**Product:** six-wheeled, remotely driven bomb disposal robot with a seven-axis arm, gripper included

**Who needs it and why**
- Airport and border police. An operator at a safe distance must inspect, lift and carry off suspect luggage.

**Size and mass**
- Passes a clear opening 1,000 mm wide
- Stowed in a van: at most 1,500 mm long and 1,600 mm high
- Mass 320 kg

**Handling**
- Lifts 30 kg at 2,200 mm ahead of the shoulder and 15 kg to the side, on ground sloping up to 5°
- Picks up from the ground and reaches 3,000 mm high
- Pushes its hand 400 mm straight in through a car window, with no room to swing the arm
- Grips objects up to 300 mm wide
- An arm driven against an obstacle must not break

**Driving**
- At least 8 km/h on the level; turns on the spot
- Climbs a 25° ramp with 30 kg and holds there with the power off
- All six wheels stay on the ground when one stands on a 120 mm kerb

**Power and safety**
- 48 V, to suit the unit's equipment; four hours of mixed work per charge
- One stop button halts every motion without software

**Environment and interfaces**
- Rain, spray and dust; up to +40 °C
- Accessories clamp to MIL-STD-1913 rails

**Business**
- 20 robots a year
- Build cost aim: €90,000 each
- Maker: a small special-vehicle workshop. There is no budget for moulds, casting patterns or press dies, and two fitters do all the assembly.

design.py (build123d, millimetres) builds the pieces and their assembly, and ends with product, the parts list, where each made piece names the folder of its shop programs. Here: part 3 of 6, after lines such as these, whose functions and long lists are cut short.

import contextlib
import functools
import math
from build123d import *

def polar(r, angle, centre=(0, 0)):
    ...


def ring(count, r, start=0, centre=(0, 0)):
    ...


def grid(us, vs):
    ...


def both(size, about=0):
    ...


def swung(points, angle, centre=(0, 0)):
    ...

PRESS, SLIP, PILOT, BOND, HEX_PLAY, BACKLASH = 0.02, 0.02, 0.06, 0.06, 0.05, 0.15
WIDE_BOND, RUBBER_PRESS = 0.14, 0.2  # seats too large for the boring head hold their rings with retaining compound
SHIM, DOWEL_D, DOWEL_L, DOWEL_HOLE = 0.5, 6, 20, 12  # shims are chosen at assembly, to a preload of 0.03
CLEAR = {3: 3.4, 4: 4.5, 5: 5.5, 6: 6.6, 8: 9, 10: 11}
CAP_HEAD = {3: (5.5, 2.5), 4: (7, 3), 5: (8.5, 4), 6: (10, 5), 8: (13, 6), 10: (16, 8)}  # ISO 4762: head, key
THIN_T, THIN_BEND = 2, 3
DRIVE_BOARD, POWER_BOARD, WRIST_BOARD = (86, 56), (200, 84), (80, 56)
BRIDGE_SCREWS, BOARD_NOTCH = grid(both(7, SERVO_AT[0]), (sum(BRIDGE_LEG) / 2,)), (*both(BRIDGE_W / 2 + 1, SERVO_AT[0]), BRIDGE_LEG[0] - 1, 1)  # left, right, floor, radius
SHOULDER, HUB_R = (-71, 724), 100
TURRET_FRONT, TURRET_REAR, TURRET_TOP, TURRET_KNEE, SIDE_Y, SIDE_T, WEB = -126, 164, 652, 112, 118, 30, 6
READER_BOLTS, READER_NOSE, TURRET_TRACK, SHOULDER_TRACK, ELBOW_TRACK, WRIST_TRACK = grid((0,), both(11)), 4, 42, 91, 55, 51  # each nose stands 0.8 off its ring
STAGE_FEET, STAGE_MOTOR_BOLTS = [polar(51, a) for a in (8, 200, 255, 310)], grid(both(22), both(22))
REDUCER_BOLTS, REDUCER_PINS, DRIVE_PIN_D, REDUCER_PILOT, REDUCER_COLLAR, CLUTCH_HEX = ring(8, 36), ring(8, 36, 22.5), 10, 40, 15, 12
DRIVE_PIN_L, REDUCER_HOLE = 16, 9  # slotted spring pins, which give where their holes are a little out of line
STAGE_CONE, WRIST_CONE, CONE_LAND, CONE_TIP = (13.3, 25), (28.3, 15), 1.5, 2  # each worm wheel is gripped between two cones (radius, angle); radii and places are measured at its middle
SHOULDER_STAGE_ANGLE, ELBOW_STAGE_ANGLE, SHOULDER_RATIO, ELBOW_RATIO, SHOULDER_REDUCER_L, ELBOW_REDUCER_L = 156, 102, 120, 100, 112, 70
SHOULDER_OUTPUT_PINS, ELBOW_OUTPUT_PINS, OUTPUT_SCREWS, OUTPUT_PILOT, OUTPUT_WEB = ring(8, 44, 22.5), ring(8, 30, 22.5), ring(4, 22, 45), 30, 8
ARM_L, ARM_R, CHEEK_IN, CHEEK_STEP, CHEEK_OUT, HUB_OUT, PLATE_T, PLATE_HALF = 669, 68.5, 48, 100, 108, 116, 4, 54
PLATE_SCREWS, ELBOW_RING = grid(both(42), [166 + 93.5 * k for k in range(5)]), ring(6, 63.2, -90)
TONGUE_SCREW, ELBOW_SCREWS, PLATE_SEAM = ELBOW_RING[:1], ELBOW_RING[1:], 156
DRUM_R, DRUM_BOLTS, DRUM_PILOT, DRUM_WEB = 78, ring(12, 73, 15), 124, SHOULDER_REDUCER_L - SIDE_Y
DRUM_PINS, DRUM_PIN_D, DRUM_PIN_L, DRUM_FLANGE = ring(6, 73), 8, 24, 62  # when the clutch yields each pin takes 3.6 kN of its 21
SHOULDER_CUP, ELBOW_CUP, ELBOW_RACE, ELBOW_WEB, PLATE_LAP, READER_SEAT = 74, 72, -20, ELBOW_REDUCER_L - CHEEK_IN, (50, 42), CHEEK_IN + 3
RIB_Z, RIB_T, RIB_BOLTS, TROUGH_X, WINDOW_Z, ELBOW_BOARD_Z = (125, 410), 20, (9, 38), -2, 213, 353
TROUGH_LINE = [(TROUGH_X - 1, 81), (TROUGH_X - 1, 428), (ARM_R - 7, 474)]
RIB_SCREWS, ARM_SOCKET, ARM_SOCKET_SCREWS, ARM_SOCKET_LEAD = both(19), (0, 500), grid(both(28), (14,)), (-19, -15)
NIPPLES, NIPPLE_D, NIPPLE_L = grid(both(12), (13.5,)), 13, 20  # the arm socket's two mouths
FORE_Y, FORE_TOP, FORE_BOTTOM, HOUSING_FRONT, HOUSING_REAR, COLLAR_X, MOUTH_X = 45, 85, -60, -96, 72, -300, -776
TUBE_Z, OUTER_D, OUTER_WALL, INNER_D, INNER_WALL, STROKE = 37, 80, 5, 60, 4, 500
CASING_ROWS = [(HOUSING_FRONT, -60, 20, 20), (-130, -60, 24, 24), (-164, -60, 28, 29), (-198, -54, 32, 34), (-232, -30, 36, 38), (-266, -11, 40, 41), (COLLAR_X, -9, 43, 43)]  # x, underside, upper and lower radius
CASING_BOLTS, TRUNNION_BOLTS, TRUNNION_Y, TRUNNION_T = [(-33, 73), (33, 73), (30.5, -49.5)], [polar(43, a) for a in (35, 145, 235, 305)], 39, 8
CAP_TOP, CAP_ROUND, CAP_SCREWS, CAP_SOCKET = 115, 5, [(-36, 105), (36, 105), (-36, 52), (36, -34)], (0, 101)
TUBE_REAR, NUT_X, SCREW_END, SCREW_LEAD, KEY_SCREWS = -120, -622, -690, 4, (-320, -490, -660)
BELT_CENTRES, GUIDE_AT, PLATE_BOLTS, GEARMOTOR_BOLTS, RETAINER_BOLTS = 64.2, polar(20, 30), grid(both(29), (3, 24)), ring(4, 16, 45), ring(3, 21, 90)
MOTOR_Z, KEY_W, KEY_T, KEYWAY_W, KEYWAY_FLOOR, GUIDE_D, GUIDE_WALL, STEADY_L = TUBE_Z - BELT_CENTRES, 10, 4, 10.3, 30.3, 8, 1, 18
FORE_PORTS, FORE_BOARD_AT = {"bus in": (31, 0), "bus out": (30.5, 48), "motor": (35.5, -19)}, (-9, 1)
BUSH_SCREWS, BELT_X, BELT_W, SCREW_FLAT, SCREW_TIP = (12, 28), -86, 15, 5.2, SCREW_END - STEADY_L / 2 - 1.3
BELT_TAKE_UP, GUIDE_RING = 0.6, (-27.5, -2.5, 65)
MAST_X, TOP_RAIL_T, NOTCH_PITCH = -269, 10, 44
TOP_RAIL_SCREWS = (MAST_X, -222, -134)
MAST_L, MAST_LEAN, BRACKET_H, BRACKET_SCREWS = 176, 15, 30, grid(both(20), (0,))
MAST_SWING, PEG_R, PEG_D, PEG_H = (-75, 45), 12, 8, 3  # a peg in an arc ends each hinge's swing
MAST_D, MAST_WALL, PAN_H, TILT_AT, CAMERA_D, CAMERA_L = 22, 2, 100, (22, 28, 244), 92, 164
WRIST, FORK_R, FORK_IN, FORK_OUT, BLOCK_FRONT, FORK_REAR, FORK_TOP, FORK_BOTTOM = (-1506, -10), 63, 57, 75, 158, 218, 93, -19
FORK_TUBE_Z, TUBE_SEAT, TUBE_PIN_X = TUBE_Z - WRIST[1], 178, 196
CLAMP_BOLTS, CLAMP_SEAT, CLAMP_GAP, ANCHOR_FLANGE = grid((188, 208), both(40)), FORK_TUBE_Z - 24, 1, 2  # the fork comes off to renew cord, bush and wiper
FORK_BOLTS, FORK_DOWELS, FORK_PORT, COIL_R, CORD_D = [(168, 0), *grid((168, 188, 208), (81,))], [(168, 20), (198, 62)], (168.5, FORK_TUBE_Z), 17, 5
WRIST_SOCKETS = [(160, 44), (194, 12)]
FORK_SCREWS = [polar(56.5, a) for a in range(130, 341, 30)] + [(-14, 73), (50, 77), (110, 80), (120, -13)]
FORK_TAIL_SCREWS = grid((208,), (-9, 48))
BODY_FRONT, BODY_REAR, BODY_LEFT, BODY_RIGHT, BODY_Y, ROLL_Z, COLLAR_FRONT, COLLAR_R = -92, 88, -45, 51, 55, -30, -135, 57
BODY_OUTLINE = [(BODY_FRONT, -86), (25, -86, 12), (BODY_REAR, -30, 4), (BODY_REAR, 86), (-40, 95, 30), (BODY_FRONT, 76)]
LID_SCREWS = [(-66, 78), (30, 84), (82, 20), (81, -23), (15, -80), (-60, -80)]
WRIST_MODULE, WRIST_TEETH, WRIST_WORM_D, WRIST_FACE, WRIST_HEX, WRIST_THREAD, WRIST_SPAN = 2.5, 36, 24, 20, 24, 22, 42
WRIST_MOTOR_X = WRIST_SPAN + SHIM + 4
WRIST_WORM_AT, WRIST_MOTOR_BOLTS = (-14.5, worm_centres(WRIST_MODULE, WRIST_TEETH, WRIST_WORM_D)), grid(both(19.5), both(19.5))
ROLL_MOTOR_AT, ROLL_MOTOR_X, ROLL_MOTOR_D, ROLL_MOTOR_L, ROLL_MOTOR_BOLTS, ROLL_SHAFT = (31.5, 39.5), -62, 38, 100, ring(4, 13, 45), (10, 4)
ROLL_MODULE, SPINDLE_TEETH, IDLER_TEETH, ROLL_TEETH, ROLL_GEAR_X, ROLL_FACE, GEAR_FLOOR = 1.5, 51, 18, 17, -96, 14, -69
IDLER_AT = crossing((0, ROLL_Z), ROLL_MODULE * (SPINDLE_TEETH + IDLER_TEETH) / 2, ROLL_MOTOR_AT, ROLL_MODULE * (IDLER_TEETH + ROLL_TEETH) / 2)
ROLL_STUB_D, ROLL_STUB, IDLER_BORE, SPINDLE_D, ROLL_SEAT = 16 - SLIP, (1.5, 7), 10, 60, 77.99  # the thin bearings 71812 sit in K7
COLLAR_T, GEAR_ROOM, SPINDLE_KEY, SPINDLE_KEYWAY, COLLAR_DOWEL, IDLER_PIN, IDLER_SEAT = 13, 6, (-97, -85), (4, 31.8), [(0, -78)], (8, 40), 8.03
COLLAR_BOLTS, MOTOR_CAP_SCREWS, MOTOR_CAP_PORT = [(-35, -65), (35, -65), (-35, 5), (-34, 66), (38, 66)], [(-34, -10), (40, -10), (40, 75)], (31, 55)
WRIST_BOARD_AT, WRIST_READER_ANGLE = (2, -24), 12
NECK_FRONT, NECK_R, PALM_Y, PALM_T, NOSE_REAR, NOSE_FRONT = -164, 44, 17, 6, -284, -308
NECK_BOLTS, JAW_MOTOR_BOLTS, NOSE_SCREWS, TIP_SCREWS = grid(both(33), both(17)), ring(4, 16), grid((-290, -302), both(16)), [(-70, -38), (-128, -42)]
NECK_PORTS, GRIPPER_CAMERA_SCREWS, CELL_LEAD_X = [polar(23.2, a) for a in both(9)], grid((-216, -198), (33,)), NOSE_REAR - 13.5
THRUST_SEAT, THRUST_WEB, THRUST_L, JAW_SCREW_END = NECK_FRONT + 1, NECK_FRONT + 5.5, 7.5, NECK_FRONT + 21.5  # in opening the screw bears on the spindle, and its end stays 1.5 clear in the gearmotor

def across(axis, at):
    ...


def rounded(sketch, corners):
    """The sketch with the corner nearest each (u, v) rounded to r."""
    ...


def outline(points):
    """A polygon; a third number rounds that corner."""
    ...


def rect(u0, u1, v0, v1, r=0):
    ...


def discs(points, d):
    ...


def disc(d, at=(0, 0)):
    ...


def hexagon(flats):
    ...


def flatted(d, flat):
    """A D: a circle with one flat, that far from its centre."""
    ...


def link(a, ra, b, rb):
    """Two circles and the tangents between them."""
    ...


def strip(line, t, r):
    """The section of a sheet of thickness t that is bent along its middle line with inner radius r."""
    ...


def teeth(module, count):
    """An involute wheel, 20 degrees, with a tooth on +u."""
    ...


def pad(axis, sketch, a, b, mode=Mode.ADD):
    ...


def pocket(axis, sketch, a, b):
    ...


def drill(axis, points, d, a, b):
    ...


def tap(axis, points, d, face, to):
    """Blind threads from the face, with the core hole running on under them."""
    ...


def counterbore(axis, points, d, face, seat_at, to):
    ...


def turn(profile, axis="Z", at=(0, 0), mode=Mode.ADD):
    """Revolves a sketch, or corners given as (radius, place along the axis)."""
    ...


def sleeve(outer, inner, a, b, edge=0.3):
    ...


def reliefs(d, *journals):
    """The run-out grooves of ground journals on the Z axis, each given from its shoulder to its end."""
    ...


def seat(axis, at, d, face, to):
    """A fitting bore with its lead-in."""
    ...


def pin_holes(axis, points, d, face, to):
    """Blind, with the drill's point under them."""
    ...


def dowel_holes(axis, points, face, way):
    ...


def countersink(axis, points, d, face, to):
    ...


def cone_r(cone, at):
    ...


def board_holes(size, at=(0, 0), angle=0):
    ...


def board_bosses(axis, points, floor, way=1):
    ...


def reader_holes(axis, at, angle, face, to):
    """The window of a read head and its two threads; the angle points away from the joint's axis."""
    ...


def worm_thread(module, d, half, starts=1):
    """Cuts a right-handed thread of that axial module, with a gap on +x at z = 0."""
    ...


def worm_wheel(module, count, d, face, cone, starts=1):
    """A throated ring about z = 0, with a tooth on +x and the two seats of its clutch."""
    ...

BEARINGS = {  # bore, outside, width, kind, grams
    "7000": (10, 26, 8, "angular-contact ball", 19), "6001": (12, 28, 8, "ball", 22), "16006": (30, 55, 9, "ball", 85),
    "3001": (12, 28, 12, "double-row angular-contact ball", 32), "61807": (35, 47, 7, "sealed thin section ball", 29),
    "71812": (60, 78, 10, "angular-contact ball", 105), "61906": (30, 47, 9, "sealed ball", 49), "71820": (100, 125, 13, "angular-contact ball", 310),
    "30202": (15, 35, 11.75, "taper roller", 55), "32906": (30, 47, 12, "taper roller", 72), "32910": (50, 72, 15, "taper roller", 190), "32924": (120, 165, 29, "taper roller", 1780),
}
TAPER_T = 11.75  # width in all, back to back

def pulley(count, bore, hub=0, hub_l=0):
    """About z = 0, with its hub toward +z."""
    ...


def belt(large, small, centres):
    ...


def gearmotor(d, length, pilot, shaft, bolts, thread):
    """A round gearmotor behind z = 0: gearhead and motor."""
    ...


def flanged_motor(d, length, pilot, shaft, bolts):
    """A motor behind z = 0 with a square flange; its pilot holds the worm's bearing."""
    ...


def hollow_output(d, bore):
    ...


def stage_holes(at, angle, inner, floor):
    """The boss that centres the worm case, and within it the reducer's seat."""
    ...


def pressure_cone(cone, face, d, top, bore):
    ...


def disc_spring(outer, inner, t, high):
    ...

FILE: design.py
@functools.cache
def make_stage_disc_spring(high):
    """Three stand in series, so that each cone may bed in by 0.15 (shoulder) or 0.06 (elbow) before the rated load (15.4 or 11.8 N m) slips."""
    with BuildPart() as part:
        disc_spring(40, 20.4, 1.5, high)  # free height 2.65; the greased cones slip at 20 N m under 2.5 kN (shoulder), and at 14 under 1.75 kN (elbow)
    return part.part


@functools.cache
def make_stage_motor():
    with BuildPart() as part:
        flanged_motor(52, 150, 26, 16, STAGE_MOTOR_BOLTS)
    return part.part


@functools.cache
def make_stage_motor_shaft():
    with BuildPart() as part:
        hollow_output(16, 9)
    return part.part


def joint_reducer(d, collar, length):
    """Its face lies on z = 0 and its body toward -z; the ground outside carries the joint's bearing."""
    # Six stepped planets of module 1.5 roll in a fixed and a driven ring, all case-hardened and good for 860 MPa at the root
    # A load from outside works against the reducer's losses, so the clutch yields to it later than to the motor.
    # Shoulder: rings 102 x 40, 290 MPa under the load's 1480 N m, 625 when the clutch yields at 3180.
    # Elbow: rings 87 x 25, 345 MPa under the load's 940 N m, 680 when the clutch yields at 1855.
    r, pilot = (d - SLIP) / 2, (REDUCER_PILOT - SLIP) / 2
    turn([(9.05, WEB - 1), (pilot, WEB - 1, 0.5), (pilot, 0), (collar / 2, 0), (collar / 2, -REDUCER_COLLAR, 0.5), (r, -REDUCER_COLLAR), (r, -length / 2, 1), (9.05, -length / 2)])
    drill("Z", REDUCER_BOLTS, 8, -REDUCER_HOLE, 0)
    drill("Z", REDUCER_PINS, DRIVE_PIN_D, -REDUCER_HOLE, 0)


def joint_output(d, length, pins):
    r, pilot = d / 2 - 0.25, (OUTPUT_PILOT - PILOT) / 2
    turn([(0, -length / 2 - 0.2), (r, -length / 2 - 0.2), (r, -length, 1), (pilot, -length), (pilot, -length - 4, 0.5), (0, -length - 4)])
    drill("Z", OUTPUT_SCREWS, 5, -length, REDUCER_HOLE - length)
    drill("Z", pins, DRIVE_PIN_D, -length, REDUCER_HOLE - length)


def output_holes(pins, face):
    drill("Y", pins, DRIVE_PIN_D, face, face + OUTPUT_WEB)
    countersink("Y", OUTPUT_SCREWS, 5, face + OUTPUT_WEB, face)


def joint_input(length):
    pad("Z", disc(18), 0.5 - length / 2, WEB + 14)
    pad("Z", hexagon(CLUTCH_HEX), WEB + 14, WEB + 47.5)
    drill("Z", [(0, 0)], 5, WEB + 34, WEB + 47.5)


@functools.cache
def make_shoulder_reducer():
    with BuildPart() as part:
        joint_reducer(120, 135, SHOULDER_REDUCER_L)
    return part.part


@functools.cache
def make_shoulder_reducer_output():
    with BuildPart() as part:
        joint_output(120, SHOULDER_REDUCER_L, SHOULDER_OUTPUT_PINS)
    return part.part


@functools.cache
def make_shoulder_reducer_input():
    with BuildPart() as part:
        joint_input(SHOULDER_REDUCER_L)
    return part.part


@functools.cache
def make_elbow_reducer():
    with BuildPart() as part:
        joint_reducer(100, 105, ELBOW_REDUCER_L)
    return part.part


@functools.cache
def make_elbow_reducer_output():
    with BuildPart() as part:
        joint_output(100, ELBOW_REDUCER_L, ELBOW_OUTPUT_PINS)
    return part.part


@functools.cache
def make_elbow_reducer_input():
    with BuildPart() as part:
        joint_input(ELBOW_REDUCER_L)
    return part.part


# Lower arm


@functools.cache
def make_shoulder_trunnion():
    with BuildPart() as part:
        r, pilot = (120 - SLIP) / 2, (56 - PILOT) / 2
        turn([(22, WEB - 1, 2), (pilot, WEB - 1, 0.5), (pilot, 0), (67.5, 0), (67.5, SHIM - REDUCER_COLLAR, 0.5), (r, SHIM - REDUCER_COLLAR), (r, -45, 1), (22, -45, 4)])
        tap("Z", ring(6, 45), 8, 0, -17)
    return part.part


@functools.cache
def make_shoulder_drum():
    with BuildPart() as part:
        pilot = (DRUM_PILOT + 6 - PILOT) / 2
        turn([(DRUM_PILOT / 2, -CHEEK_IN - 3), (pilot, -CHEEK_IN - 3, 0.5), (pilot, -CHEEK_IN), (DRUM_R + 2, -CHEEK_IN), (DRUM_R + 2, CHEEK_IN), (pilot, CHEEK_IN), (pilot, CHEEK_IN + 3, 0.5), (DRUM_PILOT / 2, CHEEK_IN + 3),
              (DRUM_PILOT / 2, DRUM_WEB + OUTPUT_WEB), (OUTPUT_PILOT / 2, DRUM_WEB + OUTPUT_WEB), (OUTPUT_PILOT / 2, DRUM_WEB, 0.5), (DRUM_PILOT / 2, DRUM_WEB)], "Y")
        output_holes(SHOULDER_OUTPUT_PINS, DRUM_WEB)
        for way in both(1):
            tap("Y", DRUM_BOLTS, 6, way * CHEEK_IN, way * (CHEEK_IN - 13))
            pin_holes("Y", DRUM_PINS, DRUM_PIN_D, way * CHEEK_IN, way * (DRUM_FLANGE - DRUM_PIN_L - 1))
        drill("Z", [(0, 22)], 26, 50, 90)
    return part.part


def cheek(way):
    inner, floor, outer, hub = (way * y for y in (CHEEK_IN, CHEEK_IN + WEB, CHEEK_OUT, HUB_OUT))
    elbow = (0, ARM_L)
    pad("Y", rounded(link((0, 0), ARM_R, elbow, ARM_R) + disc(2 * HUB_R), [(x, 73, 12) for x in both(ARM_R)]), inner, way * CHEEK_STEP)
    land = rect(-PLATE_HALF, PLATE_HALF, 0, ARM_L) + disc(2 * HUB_R) + disc(2 * ARM_R, elbow)
    pad("Y", rounded(land, [(x, z, 10) for x, z in grid(both(PLATE_HALF), (84, ARM_L - 42))]), inner, outer)
    pad("Y", disc(2 * HUB_R), inner, hub)
    side = [(48, 108, 10)]
    for z in sorted({z for _, z in PLATE_SCREWS}):
        side += [(48, z - 15, 10), (36, z - 5, 4), (36, z + 5, 4), (48, z + 15, 10)]
    side.append((48, ARM_L))
    pocket("Y", outline(side + [(-p[0], *p[1:]) for p in side[::-1]]) + disc(116, elbow), floor, outer)
    seat("Y", (0, 0), 165 + WIDE_BOND, hub, way * SHOULDER_CUP)
    drill("Y", [(0, 0)], 157, way * SHOULDER_CUP, way * DRUM_FLANGE)
    seat("Y", (0, 0), DRUM_PILOT + 6, inner, way * DRUM_FLANGE)
    drill("Y", DRUM_BOLTS, CLEAR[6], inner, way * DRUM_FLANGE)
    drill("Y", DRUM_PINS, DRUM_PIN_D, inner, way * DRUM_FLANGE)
    drill("Y", grid(RIB_BOLTS, RIB_Z), CLEAR[8], inner, floor)
    drill("Y", [(24, WINDOW_Z)], 40, inner, floor)
    tap("Y", PLATE_SCREWS, 5, outer, outer - way * 11)
    tap("Y", swung(ELBOW_SCREWS, 0, elbow), 4, outer, outer - way * 10)
    return inner, floor


@functools.cache
def make_left_cheek():
    with BuildPart() as part:
        inner, floor = cheek(-1)
        stage_holes((0, ARM_L), ELBOW_STAGE_ANGLE, inner, floor)
    return part.part


@functools.cache
def make_right_cheek():
    with BuildPart() as part:
        inner, floor = cheek(1)
        pad("Y", (disc(120, (0, ARM_L)) + rect(-50, 50, ARM_L - 60, ARM_L)) - rect(-48, 48, ARM_L - 90, ARM_L - 44, 10), floor, ELBOW_CUP + 4)
        seat("Y", (0, ARM_L), 72 - PRESS, inner, ELBOW_CUP)
        drill("Y", [(0, ARM_L)], 65, ELBOW_CUP, ELBOW_CUP + 4)
        pocket("Y", rect(-21, 21, ARM_L - 80, ARM_L - 45, 10), READER_SEAT, floor)
        reader_holes("Y", (0, ARM_L - ELBOW_TRACK), -90, READER_SEAT, inner)
        board_bosses("Y", board_holes(DRIVE_BOARD, (0, ELBOW_BOARD_Z), 90), floor)
        drill("Y", [(v, ELBOW_BOARD_Z + u) for u, v in BRIDGE_SCREWS], 3, inner, floor)
    return part.part


def arm_plate():
    pad("Z", rect(-PLATE_HALF, PLATE_HALF, PLATE_SEAM, ARM_L) - disc(2 * ARM_R + 1, (0, ARM_L)), 0, PLATE_T)
    pad("Z", rect(*both(PLATE_LAP[0]), ARM_L - 80, ARM_L - PLATE_LAP[1], 3), 0, PLATE_T)  # runs on under the elbow cover
    drill("Z", swung(TONGUE_SCREW, 0, (0, ARM_L)), 4, 0, PLATE_T)
    drill("Z", PLATE_SCREWS, CLEAR[5], 0, PLATE_T)


@functools.cache
def make_right_arm_plate():
    with BuildPart() as part:
        arm_plate()
    return part.part


@functools.cache
def make_left_arm_plate():
    with BuildPart() as part:
        arm_plate()
        drill("Z", swung(ARM_SOCKET_SCREWS, 0, ARM_SOCKET), 4, 0, PLATE_T)
        drill("Z", swung([ARM_SOCKET_LEAD], 0, ARM_SOCKET), 9, 0, PLATE_T)
    return part.part


@functools.cache
def make_hub_plate():
    with BuildPart() as part:
        pad("Z", rect(-PLATE_HALF, PLATE_HALF, 0, PLATE_SEAM - 1) - disc(2 * HUB_R + 1), *both(PLATE_T / 2))
    return part.part


@functools.cache
def make_arm_socket():
    with BuildPart() as part:
        pad("Z", rect(-34, 34, -29, 29, 6), 0, 6)
        pad("Z", rect(-24, 24, -29, 0, 5), 6, 20)
        pad("Y", discs(NIPPLES, NIPPLE_D), 0, NIPPLE_L)
        turn([(0, 20), (3.8, 20), (3.8, 22, 1.5), (0, 22)], "Z", (0, -19))
        drill("Z", ARM_SOCKET_SCREWS, CLEAR[4], 0, 6)
    return part.part


@functools.cache
def make_dust_cap():
    with BuildPart() as part:
        r = NIPPLE_D / 2
        turn([(0, 0), (r - RUBBER_PRESS, 0), (r - RUBBER_PRESS, -14), (r + 0.9, -14), (r + 0.9, 3, 1.5), (0, 3)])
    return part.part


@functools.cache
def make_elbow_cover():
    with BuildPart() as part:
        turn([(0, 4), (57, 4), (57, 0), (ARM_R, 0), (ARM_R, 8, 1.2), (0, 8)])
        pocket("Z", rect(*both(PLATE_LAP[0] + 0.2), -80, 0.2 - PLATE_LAP[1], 3.2), 0, PLATE_T)
        drill("Z", ELBOW_RING, CLEAR[4], 0, 8)
    return part.part


@functools.cache
def make_arm_rib():
    with BuildPart() as part:
        back = ARM_R - 4
        pad("Z", rect(TROUGH_X, back, -CHEEK_IN, CHEEK_IN) - disc(32, (31, 0)), *both(RIB_T / 2))
        for way in both(1):
            tap("Y", grid(RIB_BOLTS, (0,)), 8, way * CHEEK_IN, way * (CHEEK_IN - 17))
        tap("X", grid(RIB_SCREWS, (0,)), 5, TROUGH_X, TROUGH_X + 12)
        tap("X", grid(RIB_SCREWS, (0,)), 5, back, back - 12)
    return part.part


@functools.cache
def make_arm_back():
    with BuildPart() as part:
        pad("X", rect(*both(CHEEK_IN - 0.3), 52, 476, 2), ARM_R - 4, ARM_R)
        drill("X", grid(RIB_SCREWS, RIB_Z), CLEAR[5], ARM_R - 4, ARM_R)
    return part.part


@functools.cache
def make_arm_trough():
    with BuildPart() as part:
        pad("Y", strip(TROUGH_LINE, THIN_T, THIN_BEND), *both(CHEEK_IN - 0.3))
        drill("X", grid(RIB_SCREWS, RIB_Z), CLEAR[5], TROUGH_X - 2, TROUGH_X)
    return part.part


# Forearm


@functools.cache
def make_elbow_housing():
    with BuildPart() as part:
        side = rect(HOUSING_FRONT, HOUSING_REAR, FORE_BOTTOM, FORE_TOP) + disc(2 * ARM_R - 1) + rect(HOUSING_REAR - 6, HOUSING_REAR, 0, CAP_TOP)
        pad("Y", rounded(side, [(x, FORE_BOTTOM, 20) for x in both(32)] + [(HOUSING_REAR - 6, FORE_TOP, 5.2)]), -FORE_Y, FORE_Y)
        seat("Y", (0, 0), 125 + WIDE_BOND, -FORE_Y, ELBOW_RACE)
        drill("Y", [(0, 0)], 116, ELBOW_RACE, ELBOW_RACE + 2)
        drill("Y", [(0, 0)], 103, ELBOW_RACE + 2, ELBOW_WEB)
        seat("Y", (0, 0), OUTPUT_PILOT, ELBOW_WEB, ELBOW_WEB + OUTPUT_WEB)
        output_holes(ELBOW_OUTPUT_PINS, ELBOW_WEB)
        drill("Y", [(0, 0)], 74, ELBOW_WEB + OUTPUT_WEB, TRUNNION_Y)
        seat("Y", (0, 0), 99, FORE_Y, TRUNNION_Y)
        tap("Y", TRUNNION_BOLTS, 5, TRUNNION_Y, TRUNNION_Y - 12)
        pocket("X", rect(-20, 20, -41, 58, 10), HOUSING_FRONT, -68)
        drill("X", [FORE_PORTS["bus in"]], 14, 35, HOUSING_REAR)
        drill("X", [CAP_SOCKET], 16.25, HOUSING_REAR - 6, HOUSING_REAR)
        pocket("X", link(FORE_PORTS["bus out"], 9.5, (10, FORE_PORTS["bus out"][1]), 9.5), HOUSING_FRONT, -42)
        drill("X", [FORE_PORTS["bus out"]], 14, HOUSING_FRONT, HOUSING_REAR)
        drill("X", [FORE_PORTS["motor"]], 9.5, HOUSING_FRONT, HOUSING_REAR)
        counterbore("X", CASING_BOLTS, 8, HOUSING_REAR, HOUSING_FRONT + 64, HOUSING_FRONT)
        tap("X", PLATE_BOLTS, 5, HOUSING_FRONT, HOUSING_FRONT + 13)
        tap("X", CAP_SCREWS, 5, HOUSING_REAR, HOUSING_REAR - 12)
        board_bosses("X", board_holes(DRIVE_BOARD, FORE_BOARD_AT, 90), HOUSING_REAR)
        tap("X", swung(BRIDGE_SCREWS, -90, FORE_BOARD_AT), 3, HOUSING_REAR, HOUSING_REAR - 9)
    return part.part


@functools.cache
def make_split_grommet():
    with BuildPart() as part:
        sleeve(14 + 2 * RUBBER_PRESS, 5.6, -10, 0, 0.5)
    return part.part


@functools.cache
def make_elbow_trunnion():
    with BuildPart() as part:
        journal, shoulder = 25 - SLIP / 2, ELBOW_CUP - BEARINGS["32910"][2] - SHIM
        pilot, flange = (99 - PILOT) / 2, TRUNNION_Y + TRUNNION_T
        turn([(19, TRUNNION_Y, 5), (pilot, TRUNNION_Y, 0.5), (pilot, flange, 1), (29, flange), (29, shoulder, 0.5), (journal, shoulder), (journal, ELBOW_CUP, 0.5), (19, ELBOW_CUP, 3)])
        counterbore("Z", [(u, -v) for u, v in TRUNNION_BOLTS], 5, flange, flange - 5, TRUNNION_Y)
    return part.part


@functools.cache
def make_elbow_cap():
    with BuildPart() as part:
        front, half = HOUSING_REAR, FORE_Y
        pad("Y", outline([(front, FORE_BOTTOM), (134, FORE_BOTTOM, 14), (143, 25, 500), (136, CAP_TOP, 14), (front, CAP_TOP)]), -half, half)
        fillet([e for e in part.edges() if abs(e.center().Y) > half - 0.1 and e.center().X > front + 1], CAP_ROUND)
        right = [(29, -56, 7.5), (29, -27, 3), (41, -27, 7.5), (41, 98, 7.5), (29, 98, 3), (29, 111, 7.5)]
        left = [(-29, 111, 7.5), (-29, 98, 3), (-41, 98, 7.5), (-41, 59, 7.5), (-29, 59, 3), (-29, 46, 3), (-41, 46, 7.5), (-41, -56, 7.5)]
        pocket("X", outline(right + left), front, 128)
        counterbore("X", CAP_SCREWS, 5, 150, front + 39, front)
    return part.part


def casing_section(x, under, upper, lower):
    return across("X", x) * outline([(-FORE_Y, under, lower), (FORE_Y, under, lower), (FORE_Y, FORE_TOP, upper), (-FORE_Y, FORE_TOP, upper)]).face()


@functools.cache
def make_forearm_casing():
    with BuildPart() as part:
        loft([casing_section(*row) for row in CASING_ROWS])
        seat("X", (0, TUBE_Z), OUTER_D + 0.2, COLLAR_X, -198)
        drill("X", [(0, TUBE_Z)], OUTER_D + 0.2, -198, HOUSING_FRONT)
        pocket("X", link((0, MOTOR_Z), 21, (0, 10), 21), -192, HOUSING_FRONT)
        pocket("X", rect(-38, 41, -32, 50, 9.5), -140, HOUSING_FRONT)
        tap("X", CASING_BOLTS, 8, HOUSING_FRONT, HOUSING_FRONT - 19)
        drill("Z", grid(TOP_RAIL_SCREWS, (0,)), 6, FORE_TOP - 12, FORE_TOP)
    return part.part


@functools.cache
def make_tube_collar():
    with BuildPart() as part:
        sleeve(97, OUTER_D + 0.2, 0, 8, 1.5)
    return part.part


@functools.cache
def make_outer_tube():
    with BuildPart() as part:
        pad("X", disc(OUTER_D) - disc(OUTER_D - 2 * OUTER_WALL), MOUTH_X, TUBE_REAR)
        drill("Z", grid(KEY_SCREWS, (0,)), CLEAR[4], -OUTER_D, 0)
        drill("Z", grid([MOUTH_X + x for x in BUSH_SCREWS], (0,)), 5, -OUTER_D, 0)
        drill("Z", grid(TOP_RAIL_SCREWS, (0,)), 6.2, 0, OUTER_D)
    return part.part


@functools.cache
def make_tube_key():
    with BuildPart() as part:
        pad("Z", rect(SCREW_END, TUBE_REAR, *both(KEY_W / 2)), 0, KEY_T)
        drill("Z", grid(KEY_SCREWS, (0,)), 4, 0, KEY_T)
    return part.part


@functools.cache
def make_mouth_bush():
    with BuildPart() as part:
        bore, body = INNER_D / 2 + 0.15, OUTER_D / 2 - OUTER_WALL - 0.05
        turn([(bore, -40, 1), (body, -40, 1), (body, 0), (OUTER_D / 2, 0), (OUTER_D / 2, 5, 1), (35, 5), (35, 1), (bore, 1)])
        drill("X", [(0, -x) for x in BUSH_SCREWS], 5.1, 0, OUTER_D)
    return part.part


@functools.cache
def make_sliding_tube():
    with BuildPart() as part:
        pad("X", disc(INNER_D) - disc(INNER_D - 2 * INNER_WALL), WRIST[0] + TUBE_SEAT, NUT_X - 30)
        drill("Z", [(WRIST[0] + TUBE_PIN_X, 0)], 8.2, -INNER_D, 0)
        drill("Y", [(NUT_X - 42, 0)], CLEAR[5], -INNER_D, INNER_D)
    return part.part


@functools.cache
def make_telescope_nut():
    with BuildPart() as part:
        piston, spigot = OUTER_D / 2 - OUTER_WALL - 0.4, INNER_D / 2 - INNER_WALL - 0.1
        turn([(10, 0, 1), (piston, 0, 0.5), (piston, -30, 0.5), (spigot, -30), (spigot, -54, 1), (11, -54), (11, -32), (10, -32)], "X")
        pocket("X", disc(OUTER_D) - disc(GUIDE_RING[2]), *GUIDE_RING[:2])
        pocket("X", rect(*both(KEYWAY_W / 2), -40, -KEYWAY_FLOOR), -31, 0)
        drill("X", [GUIDE_AT], GUIDE_D + 0.5, -54, 0)
        for way in both(1):
            tap("Y", [(-42, 0)], 5, way * 26, way * 16)
    return part.part


@functools.cache
def make_guide_ring():
    with BuildPart() as part:
        front, rear, groove = GUIDE_RING
        pad("X", disc(OUTER_D - 2 * OUTER_WALL - 0.1) - disc(groove) - rect(*both(KEY_W / 2 + 1), -OUTER_D, 0), front + 0.1, rear - 0.1)
    return part.part

@functools.cache
def make_telescope_screw():
    with BuildPart() as part:
        journal = 6 - SLIP / 2
        turn([(0, SCREW_TIP + 14), (2.5, SCREW_TIP + 14), (2.5, SCREW_TIP), (journal, SCREW_TIP, 0.5), (journal, SCREW_END), (10, SCREW_END, 2), (10, -121), (8, -121), (8, -116),
              (journal, -116), (journal, -71, 0.5), (0, -71)], "X")
        pocket("X", rect(SCREW_FLAT, 8, -8, 8), -103.9, -71)
    return part.part


@functools.cache
def make_screw_block():
    with BuildPart() as part:
        pad("X", outline([(-36, -10, 4), (-20.5, -10, 10), (-20.5, MOTOR_Z - 20.5, 20), (20.5, MOTOR_Z - 20.5, 20), (20.5, -10, 10), (36, -10, 4), (36, 48, 8), (14, 72, 8), (-14, 72, 8), (-36, 48, 8)]), -116, HOUSING_FRONT)
        pocket("X", rect(-50, 50, -60, MOTOR_Z + 22), -116, -104)
        seat("X", (0, TUBE_Z), 28 - PRESS, -116, -104)
        drill("X", [(0, TUBE_Z)], 23, -104, HOUSING_FRONT)
        for places, d, floor in (([(0, 0)], 22.1, -104), (GEARMOTOR_BOLTS, CLEAR[3], -104), (GEARMOTOR_BOLTS, 6, HOUSING_FRONT - 3.5)):
            for y, z in swung(places, 0, (0, MOTOR_Z)):  # the motor slides in these slots to tension the belt
                pocket("X", link((y, z - BELT_TAKE_UP), d / 2, (y, z + BELT_TAKE_UP), d / 2), floor, HOUSING_FRONT)
        drill("X", swung([GUIDE_AT], 0, (0, TUBE_Z)), GUIDE_D + 0.1, -116, HOUSING_FRONT)
        counterbore("X", PLATE_BOLTS, 5, -116, -104, HOUSING_FRONT)
        tap("X", swung(RETAINER_BOLTS, 0, (0, TUBE_Z)), 4, -116, -107)
    return part.part


@functools.cache
def make_bearing_retainer():
    with BuildPart() as part:
        pad("X", (disc(54) & rect(-24, 24, -30, 30)) - disc(23) - link(GUIDE_AT, 5, polar(40, 30), 5), -3, 0)
        drill("X", RETAINER_BOLTS, CLEAR[4], -3, 0)
    return part.part


@functools.cache
def make_cord_guide():
    with BuildPart() as part:
        pad("X", disc(GUIDE_D) - disc(GUIDE_D - 2 * GUIDE_WALL), SCREW_END - 12, -74)
    return part.part


@functools.cache
def make_screw_steady():
    with BuildPart() as part:
        r = INNER_D / 2 - INNER_WALL - 0.3
        turn([(0, 0), (r, 0, 1), (r, -STEADY_L), (0, -STEADY_L)], "X")
        seat("X", (0, 0), 12.2, 0, -STEADY_L)
        drill("X", [(0, 0)], 19, -STEADY_L / 2, -STEADY_L)
        seat("X", GUIDE_AT, GUIDE_D - 0.2, 0, -STEADY_L)
    return part.part


@functools.cache
def make_cord_grommet():
    with BuildPart() as part:
        sleeve(GUIDE_D + RUBBER_PRESS, CORD_D, 0, 6.5)
    return part.part


@functools.cache
def make_telescope_motor():
    with BuildPart() as part:
        gearmotor(40, 86, 22, 6, GEARMOTOR_BOLTS, 3)
    return part.part


@functools.cache
def make_telescope_motor_shaft():
    with BuildPart() as part:
        pad("Z", disc(6), -17.9, 27)
        pocket("Z", rect(2.5, 4, -4, 4), 9, 27)
    return part.part


@functools.cache
def make_telescope_motor_pulley():
    with BuildPart() as part:
        pulley(14, flatted(6 + BOND, 2.5 + BOND / 2))
    return part.part


@functools.cache
def make_screw_pulley():
    with BuildPart() as part:
        pulley(28, Rot(0, 0, 180) * flatted(12, SCREW_FLAT + SLIP), 16, 9)
        drill("Z", [(0, 0)], 12, 16, 18)
    return part.part


@functools.cache
def make_telescope_belt():
    with BuildPart() as part:
        belt(28, 14, BELT_CENTRES)
    return part.part


@functools.cache
def make_top_rail():
    with BuildPart() as part:
        pad("Z", rect(COLLAR_X + 2, -30, -10.6, 10.6, 2), 0, TOP_RAIL_T)
        for k in range(4):
            pocket("Z", rect(*both(8, -200 + k * NOTCH_PITCH), -12, 12), 3, TOP_RAIL_T)
        counterbore("Z", grid(TOP_RAIL_SCREWS, (0,)), 6, TOP_RAIL_T, 4, 0)
        drill("Z", swung(BRACKET_SCREWS, 0, (MAST_X, 0)), 5, 0, TOP_RAIL_T)
    return part.part


# Camera mast


@functools.cache
def make_mast_bracket():
    with BuildPart() as part:
        pad("Z", rect(-27, 27, -16, 28), -BRACKET_H, 8 - BRACKET_H)
        pad("Y", outline([(-27, -BRACKET_H), (27, -BRACKET_H), (27, 8 - BRACKET_H), (18, 8 - BRACKET_H, 5.5), (18, 18, 17), (-18, 18, 17), (-18, 8 - BRACKET_H, 5.5), (-27, 8 - BRACKET_H)]), 14, 28)
        pad("Y", disc(PEG_D, (0, PEG_R)), 14 - PEG_H, 14)
        drill("Y", [(0, 0)], 8, 14, 28)
        drill("Z", BRACKET_SCREWS, CLEAR[5], -BRACKET_H, 0)
    return part.part


@functools.cache
def make_mast_knuckle():
    with BuildPart() as part:
        pad("Y", rounded(disc(40) + rect(-15, 15, 0, 52), [(x, 13, 10) for x in both(15)]), -14, 14)
        drill("Y", [(0, 0)], CLEAR[8], -14, 14)
        first, last = (90 + end for end in MAST_SWING)
        with BuildSketch(mode=Mode.PRIVATE) as arc:
            SlotArc(Edge.make_three_point_arc(*(polar(PEG_R, a) for a in (first + 0.7, (first + last) / 2, last - 0.7))), PEG_D + 0.4)
        pocket("Y", arc.sketch, 13.5 - PEG_H, 14)
        seat("Z", (0, 0), MAST_D + 0.25, 52, 24)
    return part.part


@functools.cache
def make_thumb_knob(d):
    """Pressed on the knurled head of an M8 cap screw, whose socket stays open for the key."""
    with BuildPart() as part:
        bore = CAP_HEAD[8][0] / 2 - 0.03
        turn([(bore, 0.5), (d / 2, 0.5, 1), (d / 2, 9, 2), (bore, 9)])
        drill("Z", ring(12, d / 2 + d / 20), d / 5, 0, 9)
    return part.part


@functools.cache
def make_mast_tube():
    with BuildPart() as part:
        pad("Z", disc(MAST_D) - disc(MAST_D - 2 * MAST_WALL), 24, MAST_L - 24)
    return part.part


@functools.cache
def make_pan_unit():
    with BuildPart() as part:
        turn([(0, 0), (26, 0), (26, 12), (22, 14), (22, PAN_H), (10.05, PAN_H), (10.05, PAN_H - 15), (0, PAN_H - 15)])
        pad("Z", rect(0, 42, -14, 20, 4), 14, 70)
        drill("Z", BRACKET_SCREWS, 5, 0, 11)
    return part.part


@functools.cache
def make_pan_unit_output():
    with BuildPart() as part:
        turn([(0, PAN_H - 14.9), (10, PAN_H - 14.9), (10, PAN_H + 0.5), (24, PAN_H + 0.5), (24, PAN_H + 10), (0, PAN_H + 10)])
        drill("Z", ring(2, 16), 5, PAN_H + 0.5, PAN_H + 10)
    return part.part


@functools.cache
def make_tilt_bracket():
    with BuildPart() as part:
        pad("Z", outline([(-26, -26, 24), (58, -26, 8), (58, TILT_AT[1]), (-26, TILT_AT[1])]), PAN_H + 10, PAN_H + 30)
        counterbore("Z", ring(2, 16), 5, PAN_H + 30, PAN_H + 22, PAN_H + 10)
        drill("Y", grid((0, 44), (PAN_H + 20,)), CLEAR[5], -26, TILT_AT[1])
        drill("Y", grid((0, 44), (PAN_H + 20,)), 9.5, -26, TILT_AT[1] - 32)
    return part.part


@functools.cache
def make_tilt_unit():
    with BuildPart() as part:
        x, y, z = TILT_AT
        pad("Y", outline([(x - 44, 72, 4), (x + 38, 72, 4), (x + 38, z + 30, 25), (x - 44, z + 30, 25)]), y, y + 46)
        drill("Y", [(x, z)], 30.1, y, y + 15)
        drill("Y", grid((0, 44), (PAN_H + 20,)), 5, y, y + 11)
    return part.part


@functools.cache
def make_tilt_unit_output():
    with BuildPart() as part:
        pad("Y", disc(30), -2, 14.9)
        pad("Y", hexagon(22), -17, -2)
        drill("Y", [(0, 0)], 12, -17, 14.9)
    return part.part


@functools.cache
def make_main_camera():
    with BuildPart() as part:
        r, half, y = CAMERA_D / 2, CAMERA_L / 2, -CAMERA_D / 2 - 4
        cap, bezel = half - 10, 8 - half  # the seams of the rear cap and of the lamp's bezel
        turn([(0, 8 - half), (r - 5, 8 - half), (r - 3, -half), (r, -half), (r, cap - 1.5), (r - 1, cap - 1.5), (r - 1, cap), (r + 1, cap), (r + 1, half, 4), (0, half)], "X", (y, 0))
        turn([(0, -half - 3), (17, -half - 3), (18, -half - 6), (22.5, -half - 6, 1), (22.5, bezel), (21, bezel), (21, -14, 3), (0, -14)], "X", (y, r + 23))
        pad("Z", rect(-70, -24, y - 12, y + 12, 3), r - 4, r + 8)
        pad("Y", disc(36), -14, -2)
        pocket("Y", hexagon(22), -17, -2)
    return part.part


@functools.cache
def make_camera_plug():
    with BuildPart() as part:
        turn([(0, 9), (6, 9), (6, 0), (11, 0), (11, 20, 1), (8, 20), (8, 40), (4, 56), (0, 56)])
    return part.part


# Wrist


@functools.cache
def make_fork_block():
    with BuildPart() as part:
        pad("X", rect(-FORK_IN, FORK_IN, FORK_BOTTOM + 8, FORK_TOP - 2), BLOCK_FRONT, FORK_REAR)
        seat("X", (0, FORK_TUBE_Z), INNER_D, FORK_REAR, TUBE_SEAT - ANCHOR_FLANGE)
        pocket("X", rect(-FORK_IN, FORK_IN, FORK_BOTTOM, FORK_TUBE_Z), TUBE_SEAT, FORK_REAR)
        drill("X", [(0, FORK_TUBE_Z)], 52, BLOCK_FRONT + 3, TUBE_SEAT)
        drill("Y", [FORK_PORT], 13, 20, FORK_IN)
        tap("Z", CLAMP_BOLTS, 8, FORK_TUBE_Z, FORK_TUBE_Z + 19)
        for way in both(1):
            tap("Y", FORK_BOLTS, 8, way * FORK_IN, way * (FORK_IN - 19))
            dowel_holes("Y", FORK_DOWELS, way * FORK_IN, -way)
    return part.part


@functools.cache
def make_fork_clamp():
    """Its four screws squeeze the tube with 40 kN; the wrist's peak pries at it with 15."""
    with BuildPart() as part:
        under, top = FORK_BOTTOM + 8, FORK_TUBE_Z - CLAMP_GAP
        pad("X", rect(*both(FORK_IN - 0.3), under, top), TUBE_SEAT + 0.3, FORK_REAR)
        drill("X", [(0, FORK_TUBE_Z)], INNER_D, TUBE_SEAT, FORK_REAR)
        counterbore("Z", CLAMP_BOLTS, 8, under, CLAMP_SEAT, top)
        drill("Z", [(TUBE_PIN_X, 0)], 8, under, top)
    return part.part


def fork_outline():
    arm = outline([polar(FORK_R - 0.5, 150), (-22, 80, 12), (FORK_REAR, FORK_TOP, 4), (FORK_REAR, FORK_BOTTOM, 4), (0, FORK_BOTTOM)])
    return rounded(arm + disc(2 * FORK_R), [(60, FORK_BOTTOM, 10)])


def fork_cheek(way):
    inner, outer = way * FORK_IN, way * FORK_OUT
    pad("Y", fork_outline(), inner, outer)
    counterbore("Y", FORK_BOLTS, 8, outer, way * (FORK_IN + 9), inner)
    drill("Y", FORK_DOWELS, DOWEL_D, inner, outer)
    tap("Y", FORK_SCREWS + FORK_TAIL_SCREWS, 4, outer, outer - way * 9)
    return inner, outer


@functools.cache
def make_left_fork_cheek():
    with BuildPart() as part:
        inner, outer = fork_cheek(-1)
        pocket("Y", rect(60, 150, 0, 66, 10), inner - 6, outer)
        pocket("Y", hexagon(WRIST_HEX + HEX_PLAY), inner, outer)
    return part.part


def fork_cable_way():
    return disc(64) + link((0, 0), 18, (75, 50), 16) + link((75, 50), 16, (170, FORK_TUBE_Z), 16)


@functools.cache
def make_right_fork_cheek():
    with BuildPart() as part:
        inner, outer = fork_cheek(1)
        pocket("Y", fork_cable_way(), inner + 9, outer)
        seat("Y", (0, 0), 47 - PRESS, inner, inner + 7)
        drill("Y", [(0, 0)], 43, inner, outer)
        drill("Y", [FORK_PORT], 13, inner, outer)
    return part.part


def fork_cover(way):
    face = way * FORK_OUT
    pad("Y", fork_outline(), face, face + way * 3)
    pad("Y", outline([(54, 28, 10), (110, 22, 10), (130, -14, 8), (FORK_REAR - 4, -14, 6), (FORK_REAR - 4, 78, 6), (54, 70, 8)]), face, face + way * 11)
    pad("Y", disc(80), face, face + way * 9)
    drill("Y", FORK_SCREWS, CLEAR[4], face, face + way * 3)
    drill("Y", FORK_TAIL_SCREWS, CLEAR[4], face, face + way * 11)
    return face


@functools.cache
def make_left_fork_cover():
    with BuildPart() as part:
        face = fork_cover(-1)
        drill("Y", [(0, 0)], 52, face, face - 9)
        pocket("Y", rect(62, 146, 34, 64, 10), face, face - 8)
        drill("Y", WRIST_SOCKETS, 12, face, face - 11)
    return part.part


@functools.cache
def make_right_fork_cover():
    with BuildPart() as part:
        face = fork_cover(1)
        pocket("Y", disc(64), face, face + 7)
        pocket("Y", link((75, 50), 16, (170, FORK_TUBE_Z), 16), face, face + 8)
    return part.part


@functools.cache
def make_blanking_plug(head):
    with BuildPart() as part:
        turn([(0, -8), (6, -8), (6, 0), (head / 2, 0), (head / 2, 7, 2), (0, 7)])
    return part.part


@functools.cache
def make_wrist_cap():
    with BuildPart() as part:
        turn([(4.5, 0), (25, 0), (25, 10, 2), (14, 10), (12, 14), (7.5, 14), (7.5, 6), (4.5, 6)])
    return part.part


@functools.cache
def make_cord_anchor():
    with BuildPart() as part:
        spigot, flange = INNER_D / 2 - INNER_WALL - 0.15, INNER_D / 2 - 0.3
        turn([(GUIDE_D / 2, -ANCHOR_FLANGE), (flange, -ANCHOR_FLANGE), (flange, 0), (spigot, 0), (spigot, 6, 0.5), (22, 6), (22, 1), (7, 1), (7, 6), (GUIDE_D / 2, 6)])
    return part.part


@functools.cache
def make_wrist_body():
    with BuildPart() as part:
        roll = (0, ROLL_Z)
        pad("Y", outline(BODY_OUTLINE), BODY_LEFT, BODY_RIGHT)
        seat("Y", (0, 0), 102, BODY_LEFT, 0)
        seat("Y", (0, 0), 55 - PRESS, 0, 10)
        drill("Y", [(0, 0)], 49, 10, 11)
        pocket("Y", outline([(ROLL_MOTOR_X, -74, 8), (24.5, -74, 10), (75, -30, 10), (75, 72, 8), (-36, 78, 10), (ROLL_MOTOR_X, 68, 8)]), 14, BODY_RIGHT)
        pocket("Y", rect(ROLL_MOTOR_X, ROLL_MOTOR_X + ROLL_MOTOR_L + 5, *both(16, ROLL_MOTOR_AT[1]), 8), 12, 14)
        board_bosses("Y", board_holes(WRIST_BOARD, WRIST_BOARD_AT), 14)
        pocket("X", rect(*both(25, WRIST_WORM_AT[0]), *both(25, WRIST_WORM_AT[1]), 5.5), WRIST_MOTOR_X, BODY_REAR)
        seat("X", WRIST_WORM_AT, 35, WRIST_MOTOR_X, -WRIST_SPAN)
        drill("X", [WRIST_WORM_AT], 28, BODY_FRONT, -WRIST_SPAN)  # the anvil's way to the worm's far bearing, which the roll collar shuts
        tap("X", swung(WRIST_MOTOR_BOLTS, 0, WRIST_WORM_AT), 4, WRIST_MOTOR_X, WRIST_MOTOR_X - 8)
        pocket("X", link(roll, 41.5, ROLL_MOTOR_AT, 16.5), BODY_FRONT, GEAR_FLOOR)
        seat("X", roll, 56, GEAR_FLOOR, -53.5)
        drill("X", [(-18, ROLL_Z)], 4.5, -53.5, -48)
        drill("X", [ROLL_MOTOR_AT], 18, GEAR_FLOOR, ROLL_MOTOR_X)
        drill("X", swung(ROLL_MOTOR_BOLTS, 0, ROLL_MOTOR_AT), CLEAR[3], GEAR_FLOOR, ROLL_MOTOR_X)
        drill("X", [IDLER_AT], IDLER_SEAT, GEAR_FLOOR, ROLL_MOTOR_X - 1)
        drill("X", COLLAR_DOWEL, DOWEL_D, BODY_FRONT, BODY_FRONT + DOWEL_HOLE)
        drill("X", [MOTOR_CAP_PORT], 20, 74, BODY_REAR)
        tap("X", COLLAR_BOLTS, 5, BODY_FRONT, BODY_FRONT + 14)
        tap("X", MOTOR_CAP_SCREWS, 4, BODY_REAR, BODY_REAR - 8)
        tap("Y", LID_SCREWS, 4, BODY_LEFT, BODY_LEFT + 12)
        tap("Y", LID_SCREWS, 4, BODY_RIGHT, BODY_RIGHT - 10)
    return part.part


@functools.cache
def make_gear_lid():
    with BuildPart() as part:
        pad("Y", outline(BODY_OUTLINE), -BODY_Y, BODY_LEFT)
        pad("Y", disc(102 - PILOT) - disc(92), BODY_LEFT, BODY_LEFT + 2)
        seat("Y", (0, 0), 47 - PRESS, -BODY_Y, -47)
        drill("Y", [(0, 0)], 42, -47, BODY_LEFT)
        countersink("Y", LID_SCREWS, 4, -BODY_Y, BODY_LEFT)
    return part.part


@functools.cache
def make_board_lid():
    with BuildPart() as part:
        pad("Y", outline(BODY_OUTLINE), BODY_RIGHT, BODY_Y)
        turn([(0, BODY_Y), (19.2, BODY_Y), (19.2, FORK_IN), (17.5 - SLIP / 2, FORK_IN), (17.5 - SLIP / 2, FORK_IN + 7, 0.5), (0, FORK_IN + 7)], "Y")
        seat("Y", (0, 0), 26, FORK_IN + 7, BODY_RIGHT)
        countersink("Y", LID_SCREWS, 4, BODY_Y, BODY_RIGHT)
        reader_holes("Y", polar(WRIST_TRACK, WRIST_READER_ANGLE), WRIST_READER_ANGLE, BODY_RIGHT, BODY_Y)
    return part.part


@functools.cache
def make_motor_cap():
    with BuildPart() as part:
        pad("X", rect(BODY_LEFT, BODY_RIGHT, -22, 85, 7), BODY_REAR, 130)
        fillet(part.edges().group_by(Axis.X)[-1], 4)
        pocket("X", rect(BODY_LEFT + 2.5, BODY_RIGHT - 2.5, -19.5, 82.5, 5), BODY_REAR, 127)
        pad("X", discs(MOTOR_CAP_SCREWS, 13), BODY_REAR, 128)
        counterbore("X", MOTOR_CAP_SCREWS, 4, 130, BODY_REAR + 6, BODY_REAR)
    return part.part


@functools.cache
def make_wrist_shaft():
    with BuildPart() as part:
        journal, middle = 15 - SLIP / 2, WRIST_WORM_AT[0]
        turn([(0, 0.5 - FORK_OUT), (14.5, 0.5 - FORK_OUT, 1.5), (14.5, -FORK_IN), (journal, -FORK_IN, 0.3), (journal, -47), (17.5, -47, 1), (17.5, middle + CONE_TIP),
              (cone_r(WRIST_CONE, CONE_TIP), middle + CONE_TIP), (cone_r(WRIST_CONE, middle + 1.5), -1.5), (18, -1.5), (18, 1), (journal, 1), (journal, 10, 0.5), (0, 10)], "Y")
        pocket("Y", disc(40) - hexagon(WRIST_HEX), -FORK_OUT, -FORK_IN)
        pocket("Y", rect(16, 20, -12, 12), -47, middle - 1)
        tap("Y", [(0, 0)], 8, -FORK_OUT, -FORK_OUT + 17)
    return part.part


@functools.cache
def make_wrist_wheel():
    with BuildPart() as part:
        worm_wheel(WRIST_MODULE, WRIST_TEETH, WRIST_WORM_D, WRIST_FACE, WRIST_CONE)
    return part.part


@functools.cache
def make_wrist_cone():
    with BuildPart() as part:
        pressure_cone(WRIST_CONE, WRIST_FACE, 72, 15.5, flatted(35.3, 16.15))
    return part.part


@functools.cache
def make_wrist_disc_spring():
    with BuildPart() as part:
        disc_spring(71, 36, 4, 4.7)  # free height 5.6: 15 kN, at which the greased cones slip at 340 N m
    return part.part


WRIST_COLLAR = WRIST_SPAN - TAPER_T
WRIST_SEAT, WRIST_NEAR, WRIST_FAR = 15.015, (-WRIST_COLLAR, -WRIST_SPAN - 1), (WRIST_COLLAR, WRIST_SPAN)  # ground seats of the bearings 30202, m6
WRIST_WORM = [(0, -WRIST_MOTOR_X - 14), (6, -WRIST_MOTOR_X - 14, 0.5), (6, WRIST_NEAR[1]), (WRIST_SEAT / 2, WRIST_NEAR[1], 0.5), (WRIST_SEAT / 2, -WRIST_COLLAR), (8.9, -WRIST_COLLAR), (8.9, -WRIST_THREAD),
              (14.5, -16.4), (14.5, 16.4), (8.9, WRIST_THREAD), (8.9, WRIST_COLLAR), (WRIST_SEAT / 2, WRIST_COLLAR), (WRIST_SEAT / 2, WRIST_SPAN, 0.5), (0, WRIST_SPAN)]


@functools.cache
def make_wrist_worm():
    with BuildPart() as part:
        turn(WRIST_WORM)
        reliefs(WRIST_SEAT, WRIST_NEAR, WRIST_FAR)
        pocket("Z", rect(5, 8, -8, 8), -WRIST_MOTOR_X - 14, 2 - WRIST_MOTOR_X)
        worm_thread(WRIST_MODULE, WRIST_WORM_D, WRIST_THREAD)
    return part.part


@functools.cache
def make_wrist_motor():
    with BuildPart() as part:
        flanged_motor(48, 80, 35, 20, WRIST_MOTOR_BOLTS)
    return part.part


@functools.cache
def make_wrist_motor_shaft():
    with BuildPart() as part:
        hollow_output(20, 12)
    return part.part


@functools.cache
def make_roll_collar():
    with BuildPart() as part:
        roll, plate, floor = (0, ROLL_Z), BODY_FRONT - COLLAR_T, BODY_FRONT - GEAR_ROOM
        pad("X", rounded(rect(BODY_LEFT, BODY_RIGHT, ROLL_Z, 76) + disc(2 * COLLAR_R, roll), [(BODY_LEFT, 76, 4), (BODY_RIGHT, 76, 4), (BODY_LEFT, 5, 10), (BODY_RIGHT, -5, 10)]), plate, BODY_FRONT)
        turn([(0, plate), (COLLAR_R, plate), (COLLAR_R, COLLAR_FRONT, 2), (0, COLLAR_FRONT)], "X", roll)
        seat("X", roll, ROLL_SEAT, COLLAR_FRONT, -117)
        pocket("X", link(roll, 41, ROLL_MOTOR_AT, 15.5), BODY_FRONT, floor)
        seat("X", roll, ROLL_SEAT, floor, -110)
        seat("X", ROLL_MOTOR_AT, 18, floor, floor - 5.2)
        drill("X", [IDLER_AT], IDLER_PIN[0], floor, plate)
        drill("X", COLLAR_DOWEL, DOWEL_D, BODY_FRONT, BODY_FRONT - DOWEL_HOLE)
        drill("X", [roll], 73, -117, -110)
        counterbore("X", COLLAR_BOLTS, 5, COLLAR_FRONT, BODY_FRONT - 8, BODY_FRONT)
    return part.part


@functools.cache
def make_roll_motor():
    with BuildPart() as part:
        gearmotor(ROLL_MOTOR_D, ROLL_MOTOR_L, 18, ROLL_SHAFT[0], ROLL_MOTOR_BOLTS, 3)
    return part.part


@functools.cache
def make_roll_motor_shaft():
    with BuildPart() as part:
        d, flat = ROLL_SHAFT
        turn([(0, -17.9), (d / 2, -17.9), (d / 2, 34, 0.5), (0, 34)])
        pocket("Z", rect(flat, d, -d, d), 10, 34)
    return part.part


@functools.cache
def make_roll_pinion():
    with BuildPart() as part:
        shoulder, end = ROLL_STUB
        pad("Z", teeth(ROLL_MODULE, ROLL_TEETH), -ROLL_FACE, 0)
        turn([(0, -ROLL_FACE - 10), (9.5, -ROLL_FACE - 10, 0.5), (9.5, shoulder), (ROLL_STUB_D / 2, shoulder), (ROLL_STUB_D / 2, end, 0.5), (0, end)])
        reliefs(ROLL_STUB_D, ROLL_STUB)
        pocket("Z", flatted(ROLL_SHAFT[0] + BOND, ROLL_SHAFT[1] + BOND / 2), -ROLL_FACE - 10, end)
    return part.part


@functools.cache
def make_spindle_gear():
    with BuildPart() as part:
        pad("Z", teeth(ROLL_MODULE, SPINDLE_TEETH), 0, ROLL_FACE)
        pad("Z", disc(65.4), -4, 0)
        seat("Z", (0, 0), SPINDLE_D, -4, ROLL_FACE)
        pocket("Z", rect(0, SPINDLE_KEYWAY[1], *both(SPINDLE_KEYWAY[0] / 2)), -4, ROLL_FACE)
    return part.part


@functools.cache
def make_roll_idler():
    with BuildPart() as part:
        ends = (BODY_FRONT - GEAR_ROOM - ROLL_GEAR_X + 0.1, GEAR_FLOOR - ROLL_GEAR_X - 0.1)
        pad("Z", teeth(ROLL_MODULE, IDLER_TEETH), 0, ROLL_FACE)
        pad("Z", disc(17), *ends)
        seat("Z", (0, 0), IDLER_BORE, *ends)
    return part.part


@functools.cache
def make_slip_ring():
    with BuildPart() as part:
        turn([(0, -54), (27, -54), (27, -67.5), (10.1, -67.5), (10.1, -58), (0, -58)], "X")
        pad("X", disc(4, (-18, 0)), -54, -49)  # it rides on the spindle; this pin, loose in the body, keeps it from turning
    return part.part


@functools.cache
def make_slip_ring_rotor():
    with BuildPart() as part:
        turn([(0, -58.2), (10, -58.2), (10, -68), (26.8, -68), (26.8, -71), (26 - BOND / 2, -71), (26 - BOND / 2, -76), (0, -76)], "X")
    return part.part


# Gripper


@functools.cache
def make_roll_spindle():
    with BuildPart() as part:
        journal, wall = (SPINDLE_D - SLIP) / 2, NECK_FRONT + 8
        turn([(4.5, THRUST_SEAT), (10.6, THRUST_SEAT), (10.6, NECK_FRONT, 0.3), (NECK_R, NECK_FRONT, 1.5), (NECK_R, COLLAR_FRONT - 2, 1), (32.5, COLLAR_FRONT - 2), (32.5, -127, 0.5), (journal, -127), (journal, -71, 1),
              (26, -71, 0.5), (26, wall), (11, wall, 0.5), (11, THRUST_WEB), (4.5, THRUST_WEB)], "X")
        counterbore("X", JAW_MOTOR_BOLTS, 3, NECK_FRONT, NECK_FRONT + 3.5, wall)
        tap("X", NECK_BOLTS, 6, NECK_FRONT, NECK_FRONT + 14)
        drill("X", NECK_PORTS, 5, NECK_FRONT, wall)
        pocket("Z", link((SPINDLE_KEY[0], 0), 2, (SPINDLE_KEY[1], 0), 2), 27.5, 31)
    return part.part


@functools.cache
def make_jaw_motor():
    with BuildPart() as part:
        gearmotor(40, 58, 22, 14, JAW_MOTOR_BOLTS, 3)
        drill("Z", [(0, 0)], 18.2, -18, -15.8)
    return part.part


@functools.cache
def make_jaw_motor_shaft():
    with BuildPart() as part:
        hollow_output(14, 8)
        pad("Z", disc(18), -17.9, -15.9)  # the gearhead's own bearing keeps it in place
    return part.part
